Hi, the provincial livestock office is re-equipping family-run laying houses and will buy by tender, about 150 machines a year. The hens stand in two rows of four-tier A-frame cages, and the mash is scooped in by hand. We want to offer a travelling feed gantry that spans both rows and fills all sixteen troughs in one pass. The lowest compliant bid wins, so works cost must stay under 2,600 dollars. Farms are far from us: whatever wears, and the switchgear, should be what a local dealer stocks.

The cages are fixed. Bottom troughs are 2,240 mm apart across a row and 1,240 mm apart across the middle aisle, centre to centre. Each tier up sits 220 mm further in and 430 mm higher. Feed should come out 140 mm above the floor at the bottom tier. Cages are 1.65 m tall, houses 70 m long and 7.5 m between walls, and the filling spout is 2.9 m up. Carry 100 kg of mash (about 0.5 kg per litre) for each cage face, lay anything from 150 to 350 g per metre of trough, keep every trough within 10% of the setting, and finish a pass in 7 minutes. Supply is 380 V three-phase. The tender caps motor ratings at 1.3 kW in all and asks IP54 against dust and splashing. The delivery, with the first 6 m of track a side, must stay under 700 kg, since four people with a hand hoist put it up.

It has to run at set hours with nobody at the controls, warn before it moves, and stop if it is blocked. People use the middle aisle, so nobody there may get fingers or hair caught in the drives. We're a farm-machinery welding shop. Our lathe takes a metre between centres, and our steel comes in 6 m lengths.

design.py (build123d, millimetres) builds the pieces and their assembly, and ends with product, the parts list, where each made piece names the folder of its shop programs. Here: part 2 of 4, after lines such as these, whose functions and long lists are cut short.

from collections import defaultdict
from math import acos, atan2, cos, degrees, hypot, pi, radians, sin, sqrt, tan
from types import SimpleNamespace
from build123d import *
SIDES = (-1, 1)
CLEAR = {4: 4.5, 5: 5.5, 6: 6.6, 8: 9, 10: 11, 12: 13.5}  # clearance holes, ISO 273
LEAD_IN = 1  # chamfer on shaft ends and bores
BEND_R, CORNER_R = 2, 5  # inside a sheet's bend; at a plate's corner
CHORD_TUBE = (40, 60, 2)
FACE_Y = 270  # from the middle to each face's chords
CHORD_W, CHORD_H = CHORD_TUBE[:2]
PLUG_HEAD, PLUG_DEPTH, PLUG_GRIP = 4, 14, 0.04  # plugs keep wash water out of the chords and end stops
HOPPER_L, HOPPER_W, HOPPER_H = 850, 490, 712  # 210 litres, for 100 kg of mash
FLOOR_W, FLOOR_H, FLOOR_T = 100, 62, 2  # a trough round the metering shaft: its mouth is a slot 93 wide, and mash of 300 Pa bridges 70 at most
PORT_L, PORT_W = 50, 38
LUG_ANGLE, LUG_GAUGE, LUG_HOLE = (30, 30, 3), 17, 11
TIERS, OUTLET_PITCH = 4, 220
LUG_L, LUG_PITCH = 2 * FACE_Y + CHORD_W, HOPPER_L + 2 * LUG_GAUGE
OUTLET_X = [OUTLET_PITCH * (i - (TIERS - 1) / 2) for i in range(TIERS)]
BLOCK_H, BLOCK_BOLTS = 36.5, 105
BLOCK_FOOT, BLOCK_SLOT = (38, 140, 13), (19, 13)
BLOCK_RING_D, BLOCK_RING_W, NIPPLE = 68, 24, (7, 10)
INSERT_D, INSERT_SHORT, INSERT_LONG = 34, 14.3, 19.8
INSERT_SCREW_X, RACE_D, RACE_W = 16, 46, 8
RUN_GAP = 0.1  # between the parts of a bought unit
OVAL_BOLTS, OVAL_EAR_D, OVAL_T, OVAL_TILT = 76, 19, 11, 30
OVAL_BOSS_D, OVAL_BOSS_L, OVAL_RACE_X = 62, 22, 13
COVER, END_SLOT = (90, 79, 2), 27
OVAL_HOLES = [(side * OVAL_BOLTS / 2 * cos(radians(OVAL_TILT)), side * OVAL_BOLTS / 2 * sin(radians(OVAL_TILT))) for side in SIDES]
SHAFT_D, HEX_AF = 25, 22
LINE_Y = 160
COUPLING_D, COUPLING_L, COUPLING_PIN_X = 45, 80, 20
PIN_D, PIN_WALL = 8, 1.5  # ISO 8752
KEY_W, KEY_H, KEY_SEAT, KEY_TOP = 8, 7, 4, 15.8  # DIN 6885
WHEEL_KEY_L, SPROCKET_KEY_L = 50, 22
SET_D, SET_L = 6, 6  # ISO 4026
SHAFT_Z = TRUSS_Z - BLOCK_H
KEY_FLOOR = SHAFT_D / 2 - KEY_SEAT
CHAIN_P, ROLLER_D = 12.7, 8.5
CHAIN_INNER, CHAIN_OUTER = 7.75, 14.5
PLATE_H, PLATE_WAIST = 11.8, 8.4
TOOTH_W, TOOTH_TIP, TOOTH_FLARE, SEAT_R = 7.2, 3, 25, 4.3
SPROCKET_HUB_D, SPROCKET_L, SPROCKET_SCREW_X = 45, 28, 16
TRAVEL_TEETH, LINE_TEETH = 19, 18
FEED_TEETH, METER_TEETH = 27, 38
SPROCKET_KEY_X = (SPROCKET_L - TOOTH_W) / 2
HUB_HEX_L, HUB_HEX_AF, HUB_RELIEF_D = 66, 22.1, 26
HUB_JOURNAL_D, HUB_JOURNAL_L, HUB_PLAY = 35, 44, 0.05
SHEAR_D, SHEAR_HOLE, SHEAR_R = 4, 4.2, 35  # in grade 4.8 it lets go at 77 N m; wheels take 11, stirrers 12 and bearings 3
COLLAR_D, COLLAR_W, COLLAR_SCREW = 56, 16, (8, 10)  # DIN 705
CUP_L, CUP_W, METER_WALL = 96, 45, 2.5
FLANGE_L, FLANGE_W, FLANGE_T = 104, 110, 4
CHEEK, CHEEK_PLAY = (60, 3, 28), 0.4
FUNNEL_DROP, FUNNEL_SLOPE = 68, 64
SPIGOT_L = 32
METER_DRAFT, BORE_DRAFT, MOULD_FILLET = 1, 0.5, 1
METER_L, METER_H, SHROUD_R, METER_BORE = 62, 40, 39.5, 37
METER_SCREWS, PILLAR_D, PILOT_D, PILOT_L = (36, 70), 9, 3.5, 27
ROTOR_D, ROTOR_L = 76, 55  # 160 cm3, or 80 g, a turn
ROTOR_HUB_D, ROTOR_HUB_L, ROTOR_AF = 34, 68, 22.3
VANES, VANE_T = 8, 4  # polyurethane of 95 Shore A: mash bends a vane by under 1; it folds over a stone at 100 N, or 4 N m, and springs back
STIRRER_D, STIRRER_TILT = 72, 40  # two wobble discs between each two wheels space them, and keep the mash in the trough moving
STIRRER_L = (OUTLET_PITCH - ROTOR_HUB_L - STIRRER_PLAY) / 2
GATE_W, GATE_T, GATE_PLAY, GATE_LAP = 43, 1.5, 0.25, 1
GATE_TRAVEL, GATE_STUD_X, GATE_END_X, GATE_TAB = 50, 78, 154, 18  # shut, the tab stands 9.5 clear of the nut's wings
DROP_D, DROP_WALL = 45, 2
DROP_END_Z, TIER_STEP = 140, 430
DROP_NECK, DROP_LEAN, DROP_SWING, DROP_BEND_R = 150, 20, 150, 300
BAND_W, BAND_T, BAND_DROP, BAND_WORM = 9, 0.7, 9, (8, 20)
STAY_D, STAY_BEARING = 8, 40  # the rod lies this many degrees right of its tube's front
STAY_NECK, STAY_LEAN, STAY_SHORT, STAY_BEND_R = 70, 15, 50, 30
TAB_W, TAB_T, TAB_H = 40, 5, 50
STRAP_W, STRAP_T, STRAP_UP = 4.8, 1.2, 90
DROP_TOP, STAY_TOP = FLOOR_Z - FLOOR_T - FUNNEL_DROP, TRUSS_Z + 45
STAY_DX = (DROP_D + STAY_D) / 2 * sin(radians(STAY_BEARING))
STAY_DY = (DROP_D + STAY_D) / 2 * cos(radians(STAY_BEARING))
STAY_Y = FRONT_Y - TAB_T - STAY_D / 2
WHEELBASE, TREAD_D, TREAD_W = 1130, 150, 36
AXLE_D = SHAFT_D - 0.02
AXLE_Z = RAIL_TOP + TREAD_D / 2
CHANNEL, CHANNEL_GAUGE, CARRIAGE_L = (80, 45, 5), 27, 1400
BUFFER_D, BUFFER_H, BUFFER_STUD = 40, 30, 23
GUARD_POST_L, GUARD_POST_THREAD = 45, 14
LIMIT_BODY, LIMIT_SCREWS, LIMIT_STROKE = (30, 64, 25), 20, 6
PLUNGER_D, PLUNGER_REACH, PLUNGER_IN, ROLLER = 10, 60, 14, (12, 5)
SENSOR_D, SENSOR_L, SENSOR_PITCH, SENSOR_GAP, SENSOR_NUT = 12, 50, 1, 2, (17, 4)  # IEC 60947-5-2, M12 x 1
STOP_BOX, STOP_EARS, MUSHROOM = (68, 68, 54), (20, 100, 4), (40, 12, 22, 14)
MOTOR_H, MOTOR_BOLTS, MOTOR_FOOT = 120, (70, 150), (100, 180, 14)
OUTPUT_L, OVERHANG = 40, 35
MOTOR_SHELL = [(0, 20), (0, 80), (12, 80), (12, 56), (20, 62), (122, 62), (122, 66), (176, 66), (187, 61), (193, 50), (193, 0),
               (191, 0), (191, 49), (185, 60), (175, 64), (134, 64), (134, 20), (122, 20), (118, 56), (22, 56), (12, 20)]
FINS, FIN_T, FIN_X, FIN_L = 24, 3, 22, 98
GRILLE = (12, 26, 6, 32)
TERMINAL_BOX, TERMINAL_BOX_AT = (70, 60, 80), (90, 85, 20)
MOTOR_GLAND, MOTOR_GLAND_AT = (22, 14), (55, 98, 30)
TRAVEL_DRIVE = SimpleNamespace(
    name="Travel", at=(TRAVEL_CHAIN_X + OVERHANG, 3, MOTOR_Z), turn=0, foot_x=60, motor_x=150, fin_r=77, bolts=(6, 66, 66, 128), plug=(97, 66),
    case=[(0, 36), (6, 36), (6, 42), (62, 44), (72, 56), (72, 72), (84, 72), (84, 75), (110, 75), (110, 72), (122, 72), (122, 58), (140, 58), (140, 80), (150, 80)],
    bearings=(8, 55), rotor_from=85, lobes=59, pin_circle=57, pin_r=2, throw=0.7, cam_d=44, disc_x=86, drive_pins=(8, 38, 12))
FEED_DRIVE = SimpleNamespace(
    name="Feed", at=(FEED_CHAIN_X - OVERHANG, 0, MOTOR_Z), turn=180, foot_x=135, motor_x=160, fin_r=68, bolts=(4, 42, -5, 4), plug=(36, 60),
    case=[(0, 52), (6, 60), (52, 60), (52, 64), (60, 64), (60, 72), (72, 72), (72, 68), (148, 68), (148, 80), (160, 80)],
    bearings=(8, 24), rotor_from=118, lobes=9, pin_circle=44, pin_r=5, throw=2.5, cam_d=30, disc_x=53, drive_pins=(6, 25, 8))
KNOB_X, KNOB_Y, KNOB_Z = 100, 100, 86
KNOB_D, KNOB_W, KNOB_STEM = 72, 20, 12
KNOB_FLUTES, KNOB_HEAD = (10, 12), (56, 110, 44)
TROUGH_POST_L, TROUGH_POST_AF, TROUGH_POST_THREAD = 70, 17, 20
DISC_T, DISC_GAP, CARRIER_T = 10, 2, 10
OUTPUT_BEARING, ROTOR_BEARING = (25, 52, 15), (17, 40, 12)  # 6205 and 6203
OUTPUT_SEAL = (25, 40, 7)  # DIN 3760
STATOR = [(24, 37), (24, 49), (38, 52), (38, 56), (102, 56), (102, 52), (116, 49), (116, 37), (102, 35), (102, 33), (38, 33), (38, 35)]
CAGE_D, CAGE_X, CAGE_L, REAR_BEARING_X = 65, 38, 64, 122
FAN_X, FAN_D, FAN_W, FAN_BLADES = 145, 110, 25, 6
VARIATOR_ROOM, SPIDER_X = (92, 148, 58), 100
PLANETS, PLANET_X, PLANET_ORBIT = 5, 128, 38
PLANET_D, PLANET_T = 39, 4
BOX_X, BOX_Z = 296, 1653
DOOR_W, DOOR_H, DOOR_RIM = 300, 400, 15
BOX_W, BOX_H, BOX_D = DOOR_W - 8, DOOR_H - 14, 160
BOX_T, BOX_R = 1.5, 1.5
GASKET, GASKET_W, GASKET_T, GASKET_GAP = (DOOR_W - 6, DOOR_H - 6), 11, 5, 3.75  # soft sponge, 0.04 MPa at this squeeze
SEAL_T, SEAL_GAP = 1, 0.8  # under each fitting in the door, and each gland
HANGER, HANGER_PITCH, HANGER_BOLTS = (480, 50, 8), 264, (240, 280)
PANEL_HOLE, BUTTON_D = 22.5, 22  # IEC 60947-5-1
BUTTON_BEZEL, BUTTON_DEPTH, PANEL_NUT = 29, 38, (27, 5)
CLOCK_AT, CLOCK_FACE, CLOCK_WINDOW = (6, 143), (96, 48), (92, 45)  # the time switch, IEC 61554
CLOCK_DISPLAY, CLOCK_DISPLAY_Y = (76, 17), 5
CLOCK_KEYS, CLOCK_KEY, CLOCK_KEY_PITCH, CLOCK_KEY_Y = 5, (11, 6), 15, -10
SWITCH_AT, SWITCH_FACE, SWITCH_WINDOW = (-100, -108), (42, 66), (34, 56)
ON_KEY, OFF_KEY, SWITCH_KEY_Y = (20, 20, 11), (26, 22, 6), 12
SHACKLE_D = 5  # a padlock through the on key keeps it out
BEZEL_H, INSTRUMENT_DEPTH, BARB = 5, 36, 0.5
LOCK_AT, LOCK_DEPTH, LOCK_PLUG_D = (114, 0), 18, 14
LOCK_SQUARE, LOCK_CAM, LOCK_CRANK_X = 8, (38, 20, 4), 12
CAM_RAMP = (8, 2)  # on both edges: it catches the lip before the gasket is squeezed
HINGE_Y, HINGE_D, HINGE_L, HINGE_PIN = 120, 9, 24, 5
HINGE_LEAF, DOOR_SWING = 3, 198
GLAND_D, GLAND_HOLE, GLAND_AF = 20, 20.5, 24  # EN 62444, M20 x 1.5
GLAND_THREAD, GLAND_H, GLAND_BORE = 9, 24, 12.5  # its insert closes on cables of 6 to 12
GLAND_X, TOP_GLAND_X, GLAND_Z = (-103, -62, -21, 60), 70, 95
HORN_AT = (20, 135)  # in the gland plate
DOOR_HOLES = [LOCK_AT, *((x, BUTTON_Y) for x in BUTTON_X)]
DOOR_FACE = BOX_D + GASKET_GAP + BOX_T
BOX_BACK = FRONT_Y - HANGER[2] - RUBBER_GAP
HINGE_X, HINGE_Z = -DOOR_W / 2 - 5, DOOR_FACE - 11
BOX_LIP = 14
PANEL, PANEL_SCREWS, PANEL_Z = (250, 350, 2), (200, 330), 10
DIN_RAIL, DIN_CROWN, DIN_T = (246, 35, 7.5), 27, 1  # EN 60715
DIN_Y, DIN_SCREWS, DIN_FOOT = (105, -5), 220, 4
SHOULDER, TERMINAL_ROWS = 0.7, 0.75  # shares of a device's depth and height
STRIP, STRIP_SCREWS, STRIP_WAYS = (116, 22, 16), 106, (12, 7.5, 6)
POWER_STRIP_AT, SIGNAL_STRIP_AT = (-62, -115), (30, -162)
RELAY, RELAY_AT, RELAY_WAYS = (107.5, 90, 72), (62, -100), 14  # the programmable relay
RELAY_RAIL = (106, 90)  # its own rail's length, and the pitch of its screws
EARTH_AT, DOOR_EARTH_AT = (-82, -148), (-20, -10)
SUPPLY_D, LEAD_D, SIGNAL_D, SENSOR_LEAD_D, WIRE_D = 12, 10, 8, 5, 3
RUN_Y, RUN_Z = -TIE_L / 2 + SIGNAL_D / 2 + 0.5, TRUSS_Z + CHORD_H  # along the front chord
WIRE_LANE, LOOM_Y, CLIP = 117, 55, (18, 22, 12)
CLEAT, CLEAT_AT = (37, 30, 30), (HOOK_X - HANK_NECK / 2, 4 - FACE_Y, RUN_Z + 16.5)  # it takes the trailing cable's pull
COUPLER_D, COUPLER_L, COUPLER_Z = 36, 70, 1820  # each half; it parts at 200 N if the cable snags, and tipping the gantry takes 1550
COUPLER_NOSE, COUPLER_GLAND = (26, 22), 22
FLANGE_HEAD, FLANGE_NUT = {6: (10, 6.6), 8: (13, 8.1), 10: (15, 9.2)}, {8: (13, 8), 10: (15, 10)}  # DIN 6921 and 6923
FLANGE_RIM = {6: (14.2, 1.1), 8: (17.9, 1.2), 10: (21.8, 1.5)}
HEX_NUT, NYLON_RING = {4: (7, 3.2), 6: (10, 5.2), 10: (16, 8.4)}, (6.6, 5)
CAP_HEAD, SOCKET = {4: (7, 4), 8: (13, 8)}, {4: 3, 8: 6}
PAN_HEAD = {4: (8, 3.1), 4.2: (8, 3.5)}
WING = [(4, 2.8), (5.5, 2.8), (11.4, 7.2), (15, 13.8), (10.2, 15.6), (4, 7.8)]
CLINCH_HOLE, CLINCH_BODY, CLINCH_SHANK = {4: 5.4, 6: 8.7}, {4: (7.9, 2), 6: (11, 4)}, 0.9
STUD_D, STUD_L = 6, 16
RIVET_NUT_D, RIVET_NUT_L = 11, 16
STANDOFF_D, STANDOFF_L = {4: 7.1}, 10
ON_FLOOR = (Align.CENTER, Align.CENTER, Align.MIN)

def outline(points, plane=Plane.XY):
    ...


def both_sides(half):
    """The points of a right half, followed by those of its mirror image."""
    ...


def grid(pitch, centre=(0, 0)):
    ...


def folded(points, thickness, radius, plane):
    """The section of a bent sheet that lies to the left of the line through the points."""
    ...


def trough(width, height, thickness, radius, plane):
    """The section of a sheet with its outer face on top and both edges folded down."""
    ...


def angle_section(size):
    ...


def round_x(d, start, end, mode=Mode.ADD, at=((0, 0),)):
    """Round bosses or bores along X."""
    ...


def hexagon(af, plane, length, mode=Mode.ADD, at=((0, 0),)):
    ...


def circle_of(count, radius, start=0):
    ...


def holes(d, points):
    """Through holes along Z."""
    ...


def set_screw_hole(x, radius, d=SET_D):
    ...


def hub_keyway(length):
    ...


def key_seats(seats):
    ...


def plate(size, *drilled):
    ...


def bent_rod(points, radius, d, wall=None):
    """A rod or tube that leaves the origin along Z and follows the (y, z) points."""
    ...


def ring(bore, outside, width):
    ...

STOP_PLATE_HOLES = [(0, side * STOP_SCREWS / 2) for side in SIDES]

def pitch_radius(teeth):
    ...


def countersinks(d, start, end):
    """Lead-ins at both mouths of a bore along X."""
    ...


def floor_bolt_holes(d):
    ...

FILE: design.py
def make_hopper_floor():
    half = [(FLOOR_W / 2, FLOOR_H - FLOOR_T), (FLOOR_W / 2, -FLOOR_T)]
    with BuildPart() as part:
        extrude(folded(both_sides(half)[::-1], FLOOR_T, BEND_R, Plane.YZ), HOPPER_L / 2, both=True)
        with BuildSketch():
            with Locations(*[(x, 0) for x in OUTLET_X]):
                RectangleRounded(PORT_L, PORT_W, BEND_R)
        extrude(amount=-FLOOR_T, mode=Mode.SUBTRACT)
        holes(CLEAR[4], [p for x in OUTLET_X for p in grid(METER_SCREWS, (x, 0))])
        holes(STUD_D, [(x + GATE_STUD_X, 0) for x in OUTLET_X])
        floor_bolt_holes(CLEAR[6])
    return part.part


def make_slot_cover():
    return plate(COVER, (INSERT_D + 1, [(0, 0)]), (CLEAR[8], OVAL_HOLES))


def make_hopper_lug():
    with BuildPart() as part:
        extrude(angle_section(LUG_ANGLE), LUG_L / 2, both=True)
        holes(LUG_HOLE, [(side * FACE_Y, LUG_GAUGE) for side in SIDES])
    return part.part


def make_gate():
    with BuildPart() as part:
        extrude(folded([(GATE_END_X, -GATE_TAB), (GATE_END_X, 0), (PORT_L / 2 - GATE_LAP, 0)], GATE_T, BEND_R, Plane.XZ), GATE_W / 2, both=True)
        with BuildSketch():
            with Locations((GATE_STUD_X + GATE_TRAVEL / 2, 0)):
                SlotOverall(GATE_TRAVEL + STUD_D, CLEAR[6])
        extrude(amount=-GATE_T, mode=Mode.SUBTRACT)
    return part.part


def drafted(height, angle=METER_DRAFT):
    return height * tan(radians(angle))


def shroud(inset=0):
    """The housing's body, or with an inset the room in it: half a drum and a throat, which points along Z to the port."""
    throat, end = PORT_W / 2 + METER_WALL - inset, METER_L / 2 - inset
    with BuildPart() as part:
        round_x(2 * (SHROUD_R + METER_WALL - inset), -METER_L, METER_L)
        extrude(outline(both_sides([(throat + drafted(METER_H), 0), (throat, METER_H)]), Plane.YZ), METER_L, both=True)
        extrude(outline(both_sides([(end, 0), (end - drafted(METER_H), METER_H)]), Plane.XZ), FLANGE_W, both=True, mode=Mode.INTERSECT)
        fillet([edge for edge in part.edges() if abs(edge.center().X) > end / 2 and 1 < edge.center().Z < METER_H - 1], MOULD_FILLET + METER_WALL - inset)
    return part.part


def funnel(inset=0):
    """The cup's body, or with an inset the room in it: a box that runs out into a cone and a spigot."""
    spigot, drop = DROP_D / 2 - DROP_WALL - inset, FUNNEL_DROP - inset * tan(radians(90 - FUNNEL_SLOPE) / 2)
    tip = -FUNNEL_DROP - SPIGOT_L
    with BuildPart() as part:
        with BuildSketch():
            Rectangle(CUP_L - 2 * inset, CUP_W - 2 * inset)
        extrude(amount=tip, taper=METER_DRAFT)
        fillet(part.edges().group_by(Axis.Z)[1], MOULD_FILLET + METER_WALL - inset)
        cone = [(0, 0), (spigot + drop / tan(radians(FUNNEL_SLOPE)), 0), (spigot, -drop), (spigot - drafted(SPIGOT_L, BORE_DRAFT), tip), (0, tip)]
        revolve(outline(cone, Plane.XZ), Axis.Z, mode=Mode.INTERSECT)
    return part.part


def flange_roots(part, z):
    """Where walls rise from the flange's face at that height."""
    face = part.faces().filter_by(Axis.Z).filter_by_position(Axis.Z, z - RUN_GAP, z + RUN_GAP)[0]
    return face.inner_wires().edges()


def make_meter_housing():
    with BuildPart() as part:
        add(shroud())
        with Locations(*grid(METER_SCREWS)):
            Cone(PILLAR_D / 2 + drafted(METER_H), PILLAR_D / 2, METER_H, align=ON_FLOOR)
            with Locations((0, 0, METER_H - PILOT_L)):
                Cone(PILOT_D / 2 - drafted(PILOT_L, BORE_DRAFT), PILOT_D / 2, PILOT_L, align=ON_FLOOR, mode=Mode.SUBTRACT)
        add(shroud(METER_WALL), mode=Mode.SUBTRACT)
        round_x(METER_BORE, -METER_L, METER_L, Mode.SUBTRACT)
    return part.part


def gate_guide():
    """The channel in the cup's flange in which the gate slides."""
    start = -PORT_L / 2 - 2 * GATE_LAP
    with BuildPart() as part:
        with Locations((start, 0, 0)):
            Box(FLANGE_L / 2 - start, GATE_W + 2 * GATE_PLAY, GATE_T + GATE_PLAY, align=(Align.MIN, Align.CENTER, Align.MAX))
    return part.part


def make_outlet_cup():
    with BuildPart() as part:
        with BuildSketch():
            RectangleRounded(FLANGE_L, FLANGE_W, CORNER_R)
        extrude(amount=-FLANGE_T, taper=METER_DRAFT)
        add(funnel())
        fillet(flange_roots(part, -FLANGE_T), MOULD_FILLET)
        with BuildSketch():
            with GridLocations(0, FLOOR_W + 2 * CHEEK_PLAY + CHEEK[1], 1, 2):
                Rectangle(*CHEEK[:2])
        extrude(amount=CHEEK[2], taper=METER_DRAFT)
        add(funnel(METER_WALL), mode=Mode.SUBTRACT)
        add(gate_guide(), mode=Mode.SUBTRACT)
        holes(CLEAR[4], grid(METER_SCREWS))
    return part.part


def half_hexagon_bore(length):
    """It widens from the middle of a moulded hub to its mouth."""
    sections = []
    for z in (0, length / 2):
        with BuildSketch(Plane.XY.offset(z)) as sketch:
            RegularPolygon(ROTOR_AF / 2 + drafted(abs(z), BORE_DRAFT), 6, major_radius=False)
        sections.append(sketch.sketch)
    loft(sections, ruled=True, mode=Mode.SUBTRACT)


def make_metering_wheel():
    with BuildPart() as part:
        Cone(ROTOR_HUB_D / 2, ROTOR_HUB_D / 2 - drafted(ROTOR_HUB_L / 2, BORE_DRAFT), ROTOR_HUB_L / 2, align=ON_FLOOR)
        for k in range(VANES // 2):
            with BuildSketch():
                Rectangle(ROTOR_D, VANE_T, rotation=360 * k / VANES)
            extrude(amount=ROTOR_L / 2, taper=BORE_DRAFT)
        fillet([edge for edge in part.edges().filter_by(GeomType.LINE, reverse=True) if abs((edge @ 1 - edge @ 0).Z) > ROTOR_L / 4], MOULD_FILLET)
        half_hexagon_bore(ROTOR_HUB_L)
        mirror(about=Plane.XY)
    return part.part


STIRRER_PLANE = Plane.XY.rotated((0, STIRRER_TILT, 0))


def make_stirrer():
    """A slanted disc on a hub, which tapers away from it on both sides."""
    tip_r = ROTOR_HUB_D / 2 - drafted(STIRRER_L / 2, BORE_DRAFT)
    with BuildPart() as half_hub:
        Cone(tip_r + drafted(STIRRER_L, BORE_DRAFT), tip_r, STIRRER_L)
        split(bisect_by=STIRRER_PLANE)
    with BuildPart() as part:
        Cylinder(STIRRER_D / 2, STIRRER_L)
        with Locations(STIRRER_PLANE):
            Box(2 * STIRRER_D, 2 * STIRRER_D, VANE_T, mode=Mode.INTERSECT)
        for turn in (0, 180):
            add(half_hub.part, rotation=(0, turn, 0))
        for side in SIDES:
            half_hexagon_bore(side * STIRRER_L)
    return part.part


def drop_path(tier):
    """Tier 0 is the lowest. The tube swings forward to its stay; the top one ends before it gets there."""
    length, lean = DROP_TOP - DROP_END_Z - tier * TIER_STEP, tan(radians(DROP_LEAN))
    if tier == TIERS - 1:
        return [(0, 0), (0, -DROP_NECK), (-(length - DROP_NECK) * lean, -length)]
    return [(0, 0), (0, -DROP_NECK), (-DROP_SWING, -DROP_NECK - DROP_SWING / lean), (-DROP_SWING, -length)]


def stay_path(tier):
    back = -DROP_SWING - STAY_DY - STAY_Y
    return [(0, 0), (0, -STAY_NECK), (back, -STAY_NECK - back / tan(radians(STAY_LEAN))), (back, DROP_END_Z + tier * TIER_STEP + STAY_SHORT - STAY_TOP)]


def drop_tube(tier):
    return bent_rod(drop_path(tier), DROP_BEND_R, DROP_D, DROP_WALL)


def make_first_tier_tube():
    return drop_tube(0)


def make_second_tier_tube():
    return drop_tube(1)


def make_third_tier_tube():
    return drop_tube(2)


def make_top_tier_tube():
    return drop_tube(3)


def make_first_tier_stay():
    return bent_rod(stay_path(0), STAY_BEND_R, STAY_D)


def make_second_tier_stay():
    return bent_rod(stay_path(1), STAY_BEND_R, STAY_D)


def make_third_tier_stay():
    return bent_rod(stay_path(2), STAY_BEND_R, STAY_D)


def make_stay_tab():
    with BuildPart() as part:
        Box(TAB_H, TAB_W, TAB_T)
    return part.part


# ---------------------------------------------------------------- control box

def make_box_shell():
    half = [(BOX_W / 2, 0), (BOX_W / 2, BOX_D), (BOX_W / 2 - BOX_LIP, BOX_D)]
    with BuildPart() as part:
        extrude(folded([*((-x, z) for x, z in reversed(half)), *half], BOX_T, BOX_R, Plane.XZ), BOX_H / 2 - BOX_T, both=True)
        with BuildSketch():
            with Locations(*grid(HANGER_BOLTS)):
                Circle(CLEAR[8] / 2)
            with Locations(*grid(PANEL_SCREWS)):
                Circle(STANDOFF_D[4] / 2)
        extrude(amount=BOX_T, mode=Mode.SUBTRACT)
    return part.part


def box_end(glands):
    with BuildPart() as part:
        with BuildSketch():
            RectangleRounded(BOX_W, BOX_D, BOX_R + BOX_T, align=(Align.CENTER, Align.MIN))
        extrude(amount=BOX_T)
        holes(GLAND_HOLE, [(x, GLAND_Z) for x in glands])
    return part.part


def make_box_roof():
    return box_end([TOP_GLAND_X])


def make_gland_plate():
    with BuildPart() as part:
        add(box_end(GLAND_X))
        holes(PANEL_HOLE, [HORN_AT])
    return part.part


def make_door():
    corner = BOX_R + BOX_T + 0.5
    with BuildPart() as part:
        extrude(trough(DOOR_W, DOOR_RIM, BOX_T, BOX_R, Plane.XZ), DOOR_H / 2 - corner, both=True)
        extrude(trough(DOOR_H, DOOR_RIM, BOX_T, BOX_R, Plane.YZ), DOOR_W / 2 - corner, both=True)
        with BuildSketch():
            with Locations(CLOCK_AT):
                Rectangle(*CLOCK_WINDOW)
            with Locations(SWITCH_AT):
                Rectangle(*SWITCH_WINDOW)
        extrude(amount=-BOX_T, mode=Mode.SUBTRACT)
        holes(PANEL_HOLE, DOOR_HOLES)
    return part.part


def frame(outside, inside, thickness):
    with BuildPart() as part:
        with BuildSketch():
            RectangleRounded(*outside, BOX_R)
            RectangleRounded(*inside, LEAD_IN / 2, mode=Mode.SUBTRACT)
        extrude(amount=thickness)
    return part.part


GASKET_OPENING = [size - 2 * GASKET_W for size in GASKET]


def make_door_gasket():
    return frame(GASKET, GASKET_OPENING, GASKET_T)


DIN_HOLES = [*((side * DIN_SCREWS / 2, y) for y in DIN_Y for side in SIDES), *((RELAY_AT[0] + side * RELAY_RAIL[1] / 2, RELAY_AT[1]) for side in SIDES)]
STRIP_HOLES = [(x + side * STRIP_SCREWS / 2, y) for x, y in (POWER_STRIP_AT, SIGNAL_STRIP_AT) for side in SIDES]


def make_mounting_panel():
    return plate(PANEL, (CLEAR[4], grid(PANEL_SCREWS)), (CLINCH_HOLE[4], DIN_HOLES + STRIP_HOLES), (STUD_D, [EARTH_AT]))


# ---------------------------------------------------------------- bought: bearings, sprockets and chains

def insert_seat(x):
    round_x(INSERT_D + RUN_GAP, x - BLOCK_RING_W, x + BLOCK_RING_W, Mode.SUBTRACT)
    round_x(RACE_D + RUN_GAP, x - (RACE_W + RUN_GAP) / 2, x + (RACE_W + RUN_GAP) / 2, Mode.SUBTRACT)


def make_pillow_block():
    ring_r, foot_z = BLOCK_RING_D / 2, BLOCK_H - BLOCK_FOOT[2]
    with BuildPart() as part:
        with BuildSketch(Plane.XY.offset(foot_z)):
            RectangleRounded(*BLOCK_FOOT[:2], CORNER_R)
            with GridLocations(0, BLOCK_BOLTS, 1, 2):
                SlotOverall(*BLOCK_SLOT, rotation=90, mode=Mode.SUBTRACT)
        extrude(amount=BLOCK_FOOT[2])
        round_x(BLOCK_RING_D, -BLOCK_RING_W / 2, BLOCK_RING_W / 2)
        extrude(outline(both_sides([(ring_r - 1, 0), (ring_r + 3, foot_z)]), Plane.YZ), BLOCK_RING_W / 3, both=True)
        with Locations((0, 0, -ring_r)):
            Cylinder(NIPPLE[0] / 2, NIPPLE[1])
        insert_seat(0)
    return part.part


def make_flange_bearing():
    lean = acos((OVAL_BOSS_D - OVAL_EAR_D) / OVAL_BOLTS)
    flank = [(OVAL_BOLTS / 2 + OVAL_EAR_D / 2 * cos(lean), OVAL_EAR_D / 2 * sin(lean)), (OVAL_BOSS_D / 2 * cos(lean), OVAL_BOSS_D / 2 * sin(lean))]
    with BuildPart() as part:
        with BuildSketch(Plane.YZ.rotated((OVAL_TILT, 0, 0))):
            Polygon(*both_sides([*((u, -v) for u, v in reversed(flank)), *flank]), align=None)
            with GridLocations(OVAL_BOLTS, 0, 2, 1):
                Circle(OVAL_EAR_D / 2)
        extrude(amount=OVAL_T)
        round_x(OVAL_BOSS_D, 0, OVAL_BOSS_L)
        round_x(CLEAR[8], 0, OVAL_T, Mode.SUBTRACT, OVAL_HOLES)
        insert_seat(OVAL_RACE_X)
    return part.part


def bearing_insert(hexagonal):
    with BuildPart() as part:
        round_x(INSERT_D, -INSERT_SHORT, INSERT_LONG)
        round_x(RACE_D, -RACE_W / 2, RACE_W / 2)  # the row of balls
        if hexagonal:
            hexagon(HUB_HEX_AF, Plane.YZ.offset(-INSERT_SHORT), INSERT_SHORT + INSERT_LONG, Mode.SUBTRACT)
        else:
            round_x(SHAFT_D, -INSERT_SHORT, INSERT_LONG, Mode.SUBTRACT)
        countersinks(SHAFT_D + LEAD_IN, -INSERT_SHORT, INSERT_LONG)
        set_screw_hole(INSERT_SCREW_X, INSERT_D)
    return part.part


def make_round_insert():
    return bearing_insert(False)


def make_hexagon_insert():
    return bearing_insert(True)


def sprocket(teeth, bore, fixing):
    radius, flare = pitch_radius(teeth), radians(TOOTH_FLARE)
    flank = [(-SEAT_R * sin(flare), SEAT_R * cos(flare)), (SEAT_R, SEAT_R / cos(flare) + SEAT_R * tan(flare))]
    with BuildSketch() as gap:
        Circle(SEAT_R)
        Polygon(*[(u, -v) for u, v in flank], *reversed(flank), align=None)
    with BuildPart() as part:
        with BuildSketch(Plane.YZ):
            Circle(radius + TOOTH_TIP)
            with PolarLocations(radius, teeth, start_angle=90):
                add(gap.sketch, mode=Mode.SUBTRACT)
        extrude(amount=TOOTH_W / 2, both=True)
        round_x(SPROCKET_HUB_D + bore - SHAFT_D, 0, SPROCKET_L - TOOTH_W / 2)
        round_x(bore, -SPROCKET_L, SPROCKET_L, Mode.SUBTRACT)
        if fixing == "key":
            hub_keyway(SPROCKET_L)
            set_screw_hole(SPROCKET_SCREW_X, SPROCKET_HUB_D)
        if fixing == "pin":
            holes(PIN_D, [(SPROCKET_SCREW_X, 0)])
        if fixing == "shear screw":
            round_x(SHEAR_HOLE, -TOOTH_W, TOOTH_W, Mode.SUBTRACT, [(0, -SHEAR_R)])
    return part.part


def make_axle_sprocket():
    return sprocket(LINE_TEETH, SHAFT_D, "key")


def make_line_sprocket():
    return sprocket(LINE_TEETH, SHAFT_D, "pin")


def make_travel_sprocket():
    return sprocket(TRAVEL_TEETH, SHAFT_D, "key")


def make_feed_sprocket():
    return sprocket(FEED_TEETH, SHAFT_D, "key")


def make_meter_sprocket():
    return sprocket(METER_TEETH, HUB_JOURNAL_D, "shear screw")


def chain_run(first, first_teeth, second, second_teeth):
    """The rollers (y, z) of a chain round two sprockets, and the angle by which the second stands turned to mesh with them."""
    first, second = Vector(*first), Vector(*second)
    r1, r2, span = pitch_radius(first_teeth), pitch_radius(second_teeth), second - first
    toward, half = atan2(span.Y, span.X), acos((r1 - r2) / span.length)
    wrap1, wrap2 = first_teeth * (1 - half / pi), second_teeth * half / pi
    links = 2 * round((wrap1 + wrap2) / 2 + span.length * sin(half) / CHAIN_P)
    straight = (links - wrap1 - wrap2) / 2

    def on_first(s):
        return first + Vector(r1, 0).rotate(Axis.Z, degrees(toward + half) + 360 * s / first_teeth)

    def on_second(s):
        return second + Vector(r2, 0).rotate(Axis.Z, degrees(toward - half) + 360 * s / second_teeth)

    def roller(s):
        if s <= wrap1:
            return on_first(s)
        if s <= wrap1 + straight:
            return on_first(wrap1) + (on_second(0) - on_first(wrap1)) * ((s - wrap1) / straight)
        if s <= links - straight:
            return on_second(s - wrap1 - straight)
        return on_first(0) + (on_second(wrap2) - on_first(0)) * ((links - s) / straight)

    start = (90 - degrees(toward + half)) * first_teeth / 360 % 1
    phase = (degrees(toward - half) - 90 + 360 * (start - wrap1 - straight) / second_teeth) % (360 / second_teeth)
    return SimpleNamespace(rollers=[roller(start + k) for k in range(links)], phase=phase)


LEG_RUN = chain_run((LINE_Y, SHAFT_Z), LINE_TEETH, (-WHEELBASE / 2, AXLE_Z), LINE_TEETH)
TRAVEL_RUN = chain_run((LINE_Y, SHAFT_Z), LINE_TEETH, TRAVEL_DRIVE.at[1:], TRAVEL_TEETH)
FEED_RUN = chain_run((0, SHAFT_Z), METER_TEETH, FEED_DRIVE.at[1:], FEED_TEETH)


def link_plates(rollers):
    waist, eye = PLATE_WAIST / 2, PLATE_H / 2
    reach, rims = sqrt(eye**2 - waist**2), []
    ways = [(b - a).normalized() for a, b in zip(rollers, [*rollers[1:], rollers[0]])]
    for side in SIDES:
        out = [Vector(-w.Y, w.X) * side for w in ways]
        eyes = [(c - ways[k - 1] * reach + out[k - 1] * waist, c + (out[k - 1] + out[k]).normalized() * eye, c + ways[k] * reach + out[k] * waist) for k, c in enumerate(rollers)]
        rims.append(Wire([edge for k, points in enumerate(eyes) for edge in (Edge.make_line(eyes[k - 1][2], points[0]), Edge.make_three_point_arc(*points))]))
    return Face(rims[0], rims[1:])


def chain(run):
    plates = link_plates(run.rollers)
    with BuildPart() as part:
        extrude([Plane.YZ.offset(x) * plates for x in (-CHAIN_OUTER / 2, CHAIN_INNER / 2)], (CHAIN_OUTER - CHAIN_INNER) / 2, dir=(1, 0, 0), clean=False)
        with BuildSketch(Plane.YZ.offset(-CHAIN_INNER / 2)):
            with Locations(*run.rollers):
                Circle(ROLLER_D / 2)
        extrude(amount=CHAIN_INNER, clean=False)
    return part.part


def make_leg_chain():
    return chain(LEG_RUN)


def make_travel_chain():
    return chain(TRAVEL_RUN)


def make_feed_chain():
    return chain(FEED_RUN)


def make_key(length):
    with BuildPart() as part:
        with BuildSketch(Plane.XY.offset(KEY_FLOOR)):
            SlotOverall(length, KEY_W)
        extrude(amount=KEY_H)
    return part.part


def make_spring_pin():
    with BuildPart() as part:
        Cylinder(PIN_D / 2, COUPLING_D)
        chamfer(part.edges().filter_by(GeomType.CIRCLE), LEAD_IN / 2)
        Hole(PIN_D / 2 - PIN_WALL)
    return part.part

def make_collar():
    with BuildPart() as part:
        add(ring(HUB_JOURNAL_D, COLLAR_D, COLLAR_W))
        set_screw_hole(COLLAR_W / 2, COLLAR_D, COLLAR_SCREW[0])
    return part.part


# ---------------------------------------------------------------- bought: the two cycloidal gearmotors, along X from the output face

def disc_stations(unit):
    return [unit.disc_x, unit.disc_x + DISC_T + DISC_GAP]


def make_reducer_case(unit):
    room = (unit.disc_x - CARRIER_T - 2 * DISC_GAP, unit.disc_x + 2 * (DISC_T + DISC_GAP))
    count, bolt_circle, bolts_from, bolts_to = unit.bolts
    foot_l, foot_w, foot_t = MOTOR_FOOT
    with BuildPart() as part:
        revolve(outline([(0, 0), *unit.case, (unit.motor_x, 0)]), Axis.X)
        with BuildSketch(Plane.XY.offset(-MOTOR_H)):
            with Locations((unit.foot_x, 0)):
                RectangleRounded(foot_l, foot_w, CORNER_R)
            with Locations(*grid(MOTOR_BOLTS, (unit.foot_x, 0))):
                Circle(CLEAR[10] / 2, mode=Mode.SUBTRACT)
        extrude(amount=foot_t)
        extrude(outline(both_sides([(foot_w * 0.3, foot_t - MOTOR_H), (foot_w * 0.2, 0)]), Plane.YZ.offset(unit.foot_x - foot_l * 0.4)), foot_l / 2)
        hexagon(HEX_NUT[6][0], Plane.YZ.offset(bolts_from), bolts_to - bolts_from, at=circle_of(count, bolt_circle, 180 / count))
        hexagon(HEX_NUT[10][0], Plane.XY, unit.plug[1] + HEX_NUT[10][0], at=[(unit.plug[0], 0)])  # breather
        round_x(OUTPUT_SEAL[1], 0, unit.bearings[0], Mode.SUBTRACT)
        round_x(OUTPUT_BEARING[1], unit.bearings[0], room[0], Mode.SUBTRACT)
        with BuildSketch(Plane.YZ.offset(room[0])):
            Circle(unit.pin_circle)
            with PolarLocations(unit.pin_circle, unit.lobes + 1):
                Circle(unit.pin_r, mode=Mode.SUBTRACT)  # ring pins
        extrude(amount=room[1] - room[0], mode=Mode.SUBTRACT)
        round_x(ROTOR_BEARING[0], room[1], unit.motor_x, Mode.SUBTRACT)
        if unit is FEED_DRIVE:
            with Locations((KNOB_X, 0, KNOB_Z - KNOB_STEM / 2)):
                Box(*KNOB_HEAD)
            fillet(part.edges().group_by(Axis.Z)[-1], CORNER_R)
            with Locations(Pos(KNOB_X, 0, KNOB_Z) * Rot(-90, 0, 0)):
                Cylinder((KNOB_STEM + RUN_GAP) / 2, KNOB_Y, align=ON_FLOOR, mode=Mode.SUBTRACT)
                Cylinder(KNOB_STEM * 0.75 + RUN_GAP, KNOB_W + RUN_GAP, mode=Mode.SUBTRACT)
            round_x(2 * VARIATOR_ROOM[2], *VARIATOR_ROOM[:2], Mode.SUBTRACT)
        else:
            round_x(2 * unit.cam_d, room[1] + CARRIER_T, unit.motor_x, Mode.SUBTRACT)
    return part.part


def make_motor_frame(unit):
    slots, slot_l, slot_w, slot_circle = GRILLE
    bore_r = max(r for _, r in STATOR)
    with BuildPart() as part:
        revolve(outline(MOTOR_SHELL), Axis.X)
        with BuildSketch(Plane.YZ.offset(FIN_X)):
            with PolarLocations(unit.fin_r, FINS, start_angle=180 / FINS):
                Rectangle(unit.fin_r - bore_r - FIN_T, FIN_T, align=(Align.MAX, Align.CENTER))
        extrude(amount=FIN_L)
        with Locations(TERMINAL_BOX_AT):
            Box(*TERMINAL_BOX)
        fillet(part.edges().group_by(Axis.Y)[-1], CORNER_R)
        round_x(2 * bore_r, FIN_X, REAR_BEARING_X, Mode.SUBTRACT)
        hexagon(MOTOR_GLAND[0], Plane.YZ.offset(MOTOR_GLAND_AT[0]), -MOTOR_GLAND[1], at=[MOTOR_GLAND_AT[1:]])
        with BuildSketch(Plane.YZ.offset(FAN_X)):
            with PolarLocations(slot_circle, slots):
                SlotOverall(slot_l, slot_w)
        extrude(amount=FAN_D, mode=Mode.SUBTRACT)
    return part.part


def make_stator():
    with BuildPart() as part:
        revolve(outline(STATOR), Axis.X)
    return part.part


def eccentrics(unit):
    """Two cams half a turn apart, each with its roller bearing."""
    for x, side in zip(disc_stations(unit), (1, -1)):
        round_x(unit.cam_d, x, x + DISC_T, at=[(side * unit.throw, 0)])


def make_rotor(unit):
    with BuildPart() as part:
        round_x(ROTOR_BEARING[0] - HUB_PLAY, unit.rotor_from, unit.motor_x + FAN_X + FAN_W)
        round_x(CAGE_D, unit.motor_x + CAGE_X, unit.motor_x + CAGE_X + CAGE_L)
        round_x(OUTPUT_BEARING[0], unit.motor_x + ROTOR_BEARING[2] + RUN_GAP, unit.motor_x + REAR_BEARING_X - RUN_GAP)
        with BuildSketch(Plane.YZ.offset(unit.motor_x + FAN_X)):
            for k in range(FAN_BLADES // 2):
                Rectangle(FAN_D, FIN_T, rotation=360 * k / FAN_BLADES)
        extrude(amount=FAN_W)
        if unit is FEED_DRIVE:
            round_x(2 * PLANET_ORBIT - PLANET_D - RUN_GAP, PLANET_X - PLANET_T, PLANET_X + 2 * PLANET_T)  # the variator's sun
        else:
            eccentrics(unit)
    return part.part


def make_variator_carrier():
    planets = circle_of(PLANETS, PLANET_ORBIT)
    with BuildPart() as part:
        round_x(ROTOR_BEARING[0] - HUB_PLAY, FEED_DRIVE.disc_x - DISC_GAP / 2, SPIDER_X)
        eccentrics(FEED_DRIVE)
        round_x(FEED_DRIVE.cam_d, VARIATOR_ROOM[0] + RUN_GAP, SPIDER_X)
        round_x(2 * (PLANET_ORBIT + PIN_D), SPIDER_X, SPIDER_X + CARRIER_T)
        round_x(PIN_D, SPIDER_X, PLANET_X, at=planets)
        round_x(PLANET_D, PLANET_X, PLANET_X + PLANET_T, at=planets)
    return part.part


def make_speed_knob():
    flutes, flute_d = KNOB_FLUTES
    with BuildPart() as part:
        with BuildSketch(Plane.XY.offset(KNOB_Y)):
            Circle(KNOB_D / 2)
            with PolarLocations(KNOB_D / 2 + flute_d / 4, flutes):
                Circle(flute_d / 2, mode=Mode.SUBTRACT)
        extrude(amount=KNOB_W)
        with Locations((0, 0, KNOB_Y + KNOB_W)):
            Cylinder(KNOB_D / 3, KNOB_W / 2, mode=Mode.SUBTRACT)
        Cylinder(KNOB_STEM / 2, KNOB_Y, align=ON_FLOOR)
        Cylinder(KNOB_STEM * 0.75, KNOB_W)  # the screw that turns the variator's cam ring
    return part.part


def make_cycloid_disc(unit):
    pins, (count, circle, pin_d), rim = unit.lobes + 1, unit.drive_pins, []
    steps = unit.lobes * max(10, 200 // unit.lobes)
    for t in (2 * pi * k / steps for k in range(steps)):
        slow, fast = Vector(cos(t), sin(t)) * unit.pin_circle, Vector(cos(pins * t), sin(pins * t)) * unit.throw
        rim.append(slow - fast - (slow - fast * pins).normalized() * (unit.pin_r + RUN_GAP))
    with BuildPart() as part:
        with BuildSketch(Plane.YZ):
            with BuildLine():
                Spline(*rim, periodic=True)
            make_face()
        extrude(amount=DISC_T, dir=(1, 0, 0))
        round_x(unit.cam_d + RUN_GAP, 0, DISC_T, Mode.SUBTRACT)
        round_x(pin_d + 2 * (unit.throw + RUN_GAP), 0, DISC_T, Mode.SUBTRACT, circle_of(count, circle))
    return part.part


def make_output_shaft(unit, phase):
    count, circle, pin_d = unit.drive_pins
    face = unit.disc_x - DISC_GAP
    with BuildPart() as part:
        round_x(AXLE_D, -OUTPUT_L, face)
        chamfer(part.edges().sort_by(Axis.X)[0], LEAD_IN)
        round_x(INSERT_D, unit.bearings[1] + OUTPUT_BEARING[2] + RUN_GAP, face)
        round_x(2 * circle + pin_d + 2 * DISC_GAP, face - CARRIER_T, face)
        round_x(pin_d, face, disc_stations(unit)[1] + DISC_T, at=circle_of(count, circle, -phase))
        key_seats([(SPROCKET_KEY_X - OVERHANG, SPROCKET_KEY_L)])
    return part.part


# ---------------------------------------------------------------- bought: switchgear and fittings

def make_din_rail(length, screws):
    width, height = DIN_RAIL[1:]
    half = [(DIN_CROWN / 2, 0), (DIN_CROWN / 2, height - DIN_T), (width / 2, height - DIN_T), (width / 2, height),
            (DIN_CROWN / 2 - DIN_T, height), (DIN_CROWN / 2 - DIN_T, DIN_T)]
    with BuildPart() as part:
        extrude(outline(both_sides(half), Plane.YZ), length / 2, both=True)
        holes(CLEAR[4], [(side * screws / 2, 0) for side in SIDES])
    return part.part


def make_rail_device(size, poles):
    """A stepped case with a row of terminals on each shoulder, and a foot that clips over the rail."""
    width, height, depth = size
    lip, shoulder = DIN_RAIL[1] / 2, SHOULDER * depth
    half = [(lip, 0), (lip, -DIN_T), (lip - BARB, -DIN_T), (lip + BARB, -DIN_FOOT), (height / 2, -DIN_FOOT),
            (height / 2, shoulder), (height / 4, shoulder), (height / 4, depth)]
    with BuildPart() as part:
        extrude(outline(both_sides(half), Plane.YZ), width / 2, both=True)
        with Locations((0, 0, shoulder)), GridLocations(width / poles, TERMINAL_ROWS * height, poles, 2):
            Hole(WIRE_D, 2 * WIRE_D)
        with Locations((0, 0, depth)):
            Box(width / 2, height / 8, BEZEL_H)
    return part.part


def make_terminal_strip():
    ways, pitch, width = STRIP_WAYS
    with BuildPart() as part:
        Box(STRIP[0], STRIP[1], STRIP[2] / 4, align=ON_FLOOR)
        with GridLocations(pitch, 0, ways, 1):
            Box(width, STRIP[1], STRIP[2], align=ON_FLOOR)
        holes(CLEAR[4], [(side * STRIP_SCREWS / 2, 0) for side in SIDES])
    return part.part


def make_pilot_device(domed):
    with BuildPart() as part:
        Cylinder(BUTTON_D / 2, BUTTON_DEPTH, align=(Align.CENTER, Align.CENTER, Align.MAX))
        Cylinder(BUTTON_BEZEL / 2, BEZEL_H, align=ON_FLOOR)
        Cylinder(BUTTON_D / 2, 3 * BEZEL_H, align=ON_FLOOR)
        fillet(part.edges().sort_by(Axis.Z)[-1], BEZEL_H if domed else LEAD_IN)
    return part.part


def make_snap_in(face, window):
    """An instrument or switch whose two barbs catch behind the door."""
    with BuildPart() as part:
        Box(*face, BEZEL_H, align=ON_FLOOR)
        chamfer(part.edges().group_by(Axis.Z)[-1], LEAD_IN)
        with Locations((0, 0, BEZEL_H)):
            Box(face[0] - 2 * BEZEL_H, face[1] - 3 * BEZEL_H, 2 * LEAD_IN, mode=Mode.SUBTRACT)
        Box(window[0] - 0.4, window[1] - 0.4, INSTRUMENT_DEPTH, align=(Align.CENTER, Align.CENTER, Align.MAX))
        extrude(outline(both_sides([(window[0] / 2 - BARB, -2 * BEZEL_H), (window[0] / 2 + BARB, -BOX_T - SEAL_GAP)]), Plane.XZ), BEZEL_H, both=True)
    return part.part


def make_time_switch():
    with BuildPart() as part:
        add(make_snap_in(CLOCK_FACE, CLOCK_WINDOW))
        with Locations((0, CLOCK_DISPLAY_Y, BEZEL_H - LEAD_IN)):
            Box(*CLOCK_DISPLAY, 2 * LEAD_IN, mode=Mode.SUBTRACT)
        with Locations((0, CLOCK_KEY_Y, BEZEL_H)), GridLocations(CLOCK_KEY_PITCH, 0, CLOCK_KEYS, 1):
            Box(*CLOCK_KEY, 2 * LEAD_IN)
    return part.part


def make_switch_key(size):
    with BuildPart() as part:
        Box(*size, align=ON_FLOOR)
        fillet(part.edges().filter_by(Axis.Z), BEND_R)
        if size is ON_KEY:
            round_x(SHACKLE_D, -size[0], size[0], Mode.SUBTRACT, [(0, size[2] / 2)])
    return part.part


def make_wheel_sensor():
    with BuildPart() as part:
        Cylinder(SENSOR_D / 2, SENSOR_L, align=ON_FLOOR)
        chamfer(part.edges().filter_by(GeomType.CIRCLE), LEAD_IN / 2)
    return part.part


def make_coupler_half(nose):
    """A grip with its cable gland; the socket's nose enters the plug's shroud."""
    with BuildPart() as part:
        Cylinder(COUPLER_D / 2, COUPLER_L - COUPLER_GLAND, align=ON_FLOOR)
        chamfer(part.edges().sort_by(Axis.Z)[-1], BEND_R)
        hexagon(GLAND_AF, Plane.XY, COUPLER_L)
        Cylinder(COUPLER_NOSE[0] / 2 + PLUG_GRIP * nose, 2 * COUPLER_NOSE[1], mode=Mode.ADD if nose else Mode.SUBTRACT)
    return part.part


def make_tube_plug(size):
    width, height, wall = size
    with BuildPart() as part:
        with BuildSketch(Plane.YZ):
            RectangleRounded(width, height, 2 * wall)
        extrude(amount=PLUG_HEAD)
        chamfer(part.edges().group_by(Axis.X)[-1], LEAD_IN)
        with BuildSketch(Plane.YZ):
            RectangleRounded(width - 2 * (wall - PLUG_GRIP), height - 2 * (wall - PLUG_GRIP), wall + PLUG_GRIP)  # its ribs, as they lie in the tube
            Rectangle(width - 4 * wall, height - 4 * wall, mode=Mode.SUBTRACT)
        extrude(amount=-PLUG_DEPTH)
        chamfer(part.faces().sort_by(Axis.X)[0].outer_wire().edges(), LEAD_IN)
    return part.part


def make_cable_clamp():
    bore, outside, width = CLIP
    with BuildPart() as part:
        round_x(outside, -width / 2, width / 2)
        Box(width, outside, outside / 2, align=(Align.CENTER, Align.CENTER, Align.MAX))
        round_x(bore, -width, width, Mode.SUBTRACT)
    return part.part


def make_cable_cleat():
    with BuildPart() as part:
        with Locations((0, 0, RUN_Z - CLEAT_AT[2])):
            Box(*CLEAT, align=ON_FLOOR)  # two plastic halves, screwed to a weld plate
        fillet(part.edges().filter_by(Axis.Z), BEND_R)
        Cylinder(SUPPLY_D / 2, CLEAT[1], rotation=(90, 0, 0), mode=Mode.SUBTRACT)
    return part.part


def make_lock_body():
    with BuildPart() as part:
        Cylinder(BUTTON_D / 2, LOCK_DEPTH, align=(Align.CENTER, Align.CENTER, Align.MAX))
        Cone(BUTTON_BEZEL / 2, BUTTON_D / 2, BEZEL_H, align=ON_FLOOR)
        Hole((LOCK_PLUG_D + RUN_GAP) / 2)
    return part.part


def make_lock_plug():
    with BuildPart() as part:
        with Locations((0, 0, -LOCK_DEPTH - RUN_GAP)):
            Cylinder(LOCK_PLUG_D / 2, LOCK_DEPTH + BEZEL_H + 2 * RUN_GAP, align=ON_FLOOR)
            Box(LOCK_SQUARE, LOCK_SQUARE, 2 * (LOCK_CAM[2] - RUN_GAP))
            Cylinder(4 / 2, 2 * LOCK_DEPTH, mode=Mode.SUBTRACT)
        with Locations((0, 0, BEZEL_H + RUN_GAP)):
            Box(BUTTON_BEZEL, BEZEL_H, LOCK_PLUG_D, align=ON_FLOOR)  # wing
    return part.part


def make_lock_cam():
    length, width, thickness = LOCK_CAM
    crank = LOCK_DEPTH + RUN_GAP - (DOOR_FACE + SEAL_GAP - BOX_D + BOX_T)
    line = [(-width / 2, 0), (LOCK_CRANK_X, 0), (LOCK_CRANK_X + crank, crank), (length - width / 2, crank)]
    with BuildPart() as part:
        extrude(outline([*line, *((x, z - thickness) for x, z in reversed(line))], Plane.XZ), width / 2, both=True)
        for side in SIDES:
            ramp = [(side * (width / 2 - CAM_RAMP[0]), crank), (side * width / 2, crank), (side * width / 2, crank - CAM_RAMP[1])]
            extrude(outline(ramp, Plane.YZ), length, mode=Mode.SUBTRACT)
        Box(LOCK_SQUARE, LOCK_SQUARE, 2 * thickness, mode=Mode.SUBTRACT)
    return part.part


def make_hinge_pin_half():
    reach, back = -BOX_W / 2 - HINGE_X, HINGE_Z - DOOR_FACE + DOOR_RIM + 4
    with BuildPart() as part:
        with BuildSketch():
            Circle(HINGE_D / 2)
            Rectangle(HINGE_LEAF, back + HINGE_D, align=(Align.CENTER, Align.MIN))
            with Locations((0, back)):
                Rectangle(reach, HINGE_D, align=Align.MIN)
        extrude(amount=-HINGE_L)
        Cylinder(HINGE_PIN / 2, HINGE_L - HINGE_PIN, align=ON_FLOOR)
    return part.part


def make_hinge_cap_half():
    with BuildPart() as part:
        with BuildSketch():
            Circle(HINGE_D / 2)
            Rectangle(-DOOR_W / 2 - HINGE_X, HINGE_PIN, align=(Align.MIN, Align.CENTER))
        extrude(amount=HINGE_L)
        Cylinder((HINGE_PIN + RUN_GAP) / 2, HINGE_L - HINGE_PIN + 1, align=ON_FLOOR, mode=Mode.SUBTRACT)
    return part.part


def make_gland():
    with BuildPart() as part:
        Cylinder(GLAND_D / 2, GLAND_THREAD, align=(Align.CENTER, Align.CENTER, Align.MAX))
        Cylinder(GLAND_AF / 2 - 1, GLAND_H, align=ON_FLOOR)
        fillet(part.edges().sort_by(Axis.Z)[-1], 4)
        hexagon(GLAND_AF, Plane.XY, GLAND_H / 6)
        hexagon(GLAND_AF, Plane.XY.offset(GLAND_H / 3), GLAND_H / 3)
        Hole(GLAND_BORE / 2)
    return part.part


def make_limit_switch():
    """Its plunger points to -Y."""
    with BuildPart() as part:
        Box(*LIMIT_BODY)
        fillet(part.edges().filter_by(Axis.Z), BEND_R)
        holes(CLEAR[4], [(side * LIMIT_SCREWS / 2, 0) for side in SIDES])
        with Locations(Pos(0, -LIMIT_BODY[1] / 2, 0) * Rot(-90, 0, 0)):
            Box(PLUNGER_D + RUN_GAP, PLUNGER_D + RUN_GAP, PLUNGER_IN, align=ON_FLOOR, mode=Mode.SUBTRACT)
            with Locations((0, 0, PLUNGER_IN)):
                Cylinder(PLUNGER_D * 0.9, LIMIT_STROKE + 2, align=ON_FLOOR, mode=Mode.SUBTRACT)
    return part.part


def make_limit_plunger():
    axle_y, head_y = ROLLER[0] / 2 - PLUNGER_REACH, PLUNGER_IN - LIMIT_BODY[1] / 2
    with BuildPart() as part:
        with Locations((0, axle_y, 0)):
            Cylinder(ROLLER[0] / 2, ROLLER[1])
            Box(PLUNGER_D, head_y - axle_y, PLUNGER_D, align=(Align.CENTER, Align.MIN, Align.CENTER))
        with Locations(Pos(0, head_y, 0) * Rot(-90, 0, 0)):
            Cylinder(PLUNGER_D * 0.8, 2, align=ON_FLOOR)
    return part.part


def make_stop_station():
    with BuildPart() as part:
        Box(*STOP_BOX, align=ON_FLOOR)
        fillet(part.edges().filter_by(Axis.Z), CORNER_R)
        Box(*STOP_EARS, align=ON_FLOOR)
        holes(CLEAR[4], STOP_PLATE_HOLES)
    return part.part


def make_mushroom():
    cap_d, cap_h, stem_d, stem_h = MUSHROOM
    with BuildPart() as part:
        Cylinder(stem_d / 2, stem_h, align=ON_FLOOR)
        with Locations((0, 0, stem_h)):
            Cylinder(cap_d / 2, cap_h, align=ON_FLOOR)
        fillet(part.edges().sort_by(Axis.Z)[-1], cap_h / 2)
    return part.part


def make_buffer():
    with BuildPart() as part:
        Cylinder(BUFFER_D / 2, BUFFER_H, align=ON_FLOOR)
        fillet(part.edges().sort_by(Axis.Z)[-1], CORNER_R)
        Cylinder(8 / 2, 2 * BUFFER_STUD)
    return part.part


def make_band_clamp():
    with BuildPart() as part:
        Cylinder(DROP_D / 2 + BAND_T, BAND_W)
        round_x(BAND_WORM[0], -BAND_WORM[1] / 2, BAND_WORM[1] / 2, at=[(-(DROP_D + BAND_WORM[0] + BAND_T) / 2, 0)])
        Hole(DROP_D / 2)
    return part.part


def strap(circles):
    """A cable tie drawn tight round (x, y, radius) circles, which are listed anticlockwise."""
    with BuildPart() as part:
        for more, mode in ((STRAP_T, Mode.ADD), (0, Mode.SUBTRACT)):
            spans = []
            for (x0, y0, r0), (x1, y1, r1) in zip(circles, [*circles[1:], circles[0]]):
                out = Vector(1, 0).rotate(Axis.Z, degrees(atan2(y1 - y0, x1 - x0) - acos((r0 - r1) / hypot(x1 - x0, y1 - y0))))
                spans.append((Vector(x0, y0) + out * (r0 + more), Vector(x1, y1) + out * (r1 + more)))
            with BuildSketch():
                with BuildLine():
                    for (start, end), (onward, _) in zip(spans, [*spans[1:], spans[0]]):
                        Line(start, end)
                        TangentArc(end, onward, tangent=end - start)
                make_face()
            extrude(amount=STRAP_W / 2, both=True, mode=mode)
    return part.part


def make_tube_tie():
    return strap([(0, 0, DROP_D / 2), (STAY_DX, -STAY_DY, STAY_D / 2)])


def make_chord_tie():
    r = 2 * CHORD_TUBE[2]
    y, z = CHORD_W / 2 - r, CHORD_H / 2 - r
    return strap([(-y, z, r), (-y, -z, r), (y, -z, r), (RUN_Y + FACE_Y, CHORD_H / 2, SIGNAL_D / 2 + 0.5)])


# ---------------------------------------------------------------- bought: fasteners

def shank(d, length):
    revolve(outline([(0, 0), (d / 2, 0), (d / 2, 0.5 - length), (d / 2 - 0.5, -length), (0, -length)], Plane.XZ), Axis.Z)


def flanged_hexagon(d, size):
    Cylinder(FLANGE_RIM[d][0] / 2, FLANGE_RIM[d][1], align=ON_FLOOR)
    hexagon(size[0], Plane.XY, size[1])


def make_bolt(d, length):
    with BuildPart() as part:
        flanged_hexagon(d, FLANGE_HEAD[d])
        shank(d, length)
    return part.part


def make_flange_nut(d):
    with BuildPart() as part:
        flanged_hexagon(d, FLANGE_NUT[d])
        Hole(d / 2)
    return part.part


def make_shear_nut():
    with BuildPart() as part:
        Cylinder(NYLON_RING[0] / 2, NYLON_RING[1], align=ON_FLOOR)
        chamfer(part.edges().sort_by(Axis.Z)[-1], LEAD_IN / 2)
        hexagon(HEX_NUT[SHEAR_D][0], Plane.XY, HEX_NUT[SHEAR_D][1])
        Hole(SHEAR_D / 2)
    return part.part


def hexagon_spacer(d, af, length, threaded):
    with BuildPart() as part:
        hexagon(af, Plane.XY, length)
        shank(d, threaded)
        with Locations((0, 0, length)):
            Hole(d / 2, threaded)
    return part.part


def make_guard_post():
    return hexagon_spacer(8, FLANGE_NUT[8][0], GUARD_POST_L, GUARD_POST_THREAD)


def make_shaft_guard_post():
    return hexagon_spacer(10, TROUGH_POST_AF, TROUGH_POST_L, TROUGH_POST_THREAD)


def make_nut(d, size=None):
    af, height = size or HEX_NUT[d]
    with BuildPart() as part:
        hexagon(af, Plane.XY, height)
        Hole(d / 2)
    return part.part


def make_cap_screw(d, length):
    head_d, head_h = CAP_HEAD[d]
    with BuildPart() as part:
        Cylinder(head_d / 2, head_h, align=ON_FLOOR)
        shank(d, length)
        hexagon(SOCKET[d], Plane.XY.offset(head_h), -0.55 * head_h, Mode.SUBTRACT)
    return part.part


def make_pan_screw(d, length):
    head_d, head_h = PAN_HEAD[d]
    with BuildPart() as part:
        Cylinder(head_d / 2, head_h, align=ON_FLOOR)
        chamfer(part.edges().sort_by(Axis.Z)[-1], head_h / 2)
        shank(d, length)
        with Locations((0, 0, head_h)):
            for turn in (0, 90):
                Box(d, d / 4, head_h, rotation=(0, 0, turn), mode=Mode.SUBTRACT)
    return part.part


def make_washer(bore, outside, thickness):
    with BuildPart() as part:
        Cylinder(outside / 2, thickness, align=ON_FLOOR)
        Hole(bore / 2)
    return part.part


def make_set_screw(d, length):
    with BuildPart() as part:
        shank(d, length)
        hexagon(d / 2, Plane.XY, -0.4 * length, Mode.SUBTRACT)
    return part.part


def make_wing_nut():
    with BuildPart() as part:
        Cone(STUD_D, 0.8 * STUD_D, WING[-1][1], align=ON_FLOOR)
        for side in SIDES:
            extrude(outline([(side * x, z) for x, z in WING], Plane.XZ), 0.2 * STUD_D, both=True)
        Hole(STUD_D / 2)
    return part.part


def make_clinch_nut(d):
    with BuildPart() as part:
        Cylinder(CLINCH_BODY[d][0] / 2, CLINCH_BODY[d][1], align=ON_FLOOR)
        Cylinder(CLINCH_HOLE[d] / 2, 2 * CLINCH_SHANK)
        Hole(d / 2)
    return part.part


def make_rivet_nut():
    with BuildPart() as part:
        Cylinder(RIVET_NUT_D / 2, RIVET_NUT_L, align=ON_FLOOR)
        Hole(8 / 2)
    return part.part


def make_stud():
    with BuildPart() as part:
        Cylinder(STUD_D / 2, STUD_L, align=ON_FLOOR)
        chamfer(part.edges().sort_by(Axis.Z)[-1], LEAD_IN / 2)
    return part.part


def make_standoff(d):
    with BuildPart() as part:
        Cylinder(STANDOFF_D[d] / 2, STANDOFF_L, align=ON_FLOOR)
        Hole(d / 2)
    return part.part


# ---------------------------------------------------------------- where each copy stands, what holds it, and how it gets there

X, Y, Z = Vector(1, 0, 0), Vector(0, 1, 0), Vector(0, 0, 1)
FLIP, OVER, ALONG_Y = Rot(0, 0, 180), Rot(180, 0, 0), Rot(0, 0, 90)
UPRIGHT = Location(Plane((0, 0, 0), x_dir=Z, z_dir=X))
BOX = Pos(BOX_X, BOX_BACK, BOX_Z) * Rot(90, 0, 0)
DOOR = BOX * Pos(0, 0, DOOR_FACE)
places, bodies = defaultdict(list), defaultdict(list)
joins, joints, stops, couples, followers = [], [], [], [], []


def put(piece, place, body="gantry", **joined):
    """Adds a copy and gives its name; each keyword is a kind of join, with the copies that it is joined to."""
    places[piece].append(place)
    name = f"{piece}-{len(places[piece])}"
    bodies[body].append(name)
    joins.extend([name, other, kind] for kind, others in joined.items() for other in others)
    return name


def every(piece):
    return [f"{piece}-{k + 1}" for k in range(len(places[piece]))]


def point(place, *at):
    return (place * Pos(*at)).position


def facing(side):
    return Location() if side > 0 else FLIP


def step(copies, *moves):
    """The moves lead from the copies' place outward."""
    if len(moves) > 1:
        return {"put": list(copies), "path": moves}
    return {"put": list(copies), **({"from": moves[0].normalized(), "travel": moves[0].length} if moves else {})}


def group(name, steps, *moves):
    return [{"group": name, "steps": steps}, step(["@" + name], *moves)]


def hinge(name, at, axis=X, on="gantry", **more):
    joints.append({"name": name, "type": "hinge", "on": on, "moves": name, "at": at, "axis": axis, **more})


def bolted(seats, grip, bolt="Bolt M10x30", nut="Nut M10"):
    """Bolts whose heads bear on the seats, and their nuts."""
    return [put(bolt, seat) for seat in seats], [put(nut, seat * Pos(0, 0, -grip) * OVER) for seat in seats]


def set_screw(place, x, radius, body):
    return put("Set screw", place * Pos(x, 0, -radius - SET_L) * OVER, body)


def bearing(at, side, body, radius, phase=0):
    """A pillow block whose set screw lies toward that side, on a shaft that stands turned by phase."""
    kind = "Hexagon" if radius == HEX_AF / 2 else "Round"
    still, turned = Pos(at) * facing(side), Pos(at) * Rot(phase, 0, 0) * facing(side)
    bolts, nuts = bolted([still * Pos(0, end * BLOCK_BOLTS / 2, BLOCK_H - BLOCK_FOOT[2]) * OVER for end in SIDES], BLOCK_FOOT[2] + CHANNEL[2])
    return SimpleNamespace(unit=[put(f"{kind} pillow block", still), put(f"{kind} bearing insert", turned, body)], bolts=bolts, nuts=nuts, screw=set_screw(turned, INSERT_SCREW_X, radius, body))
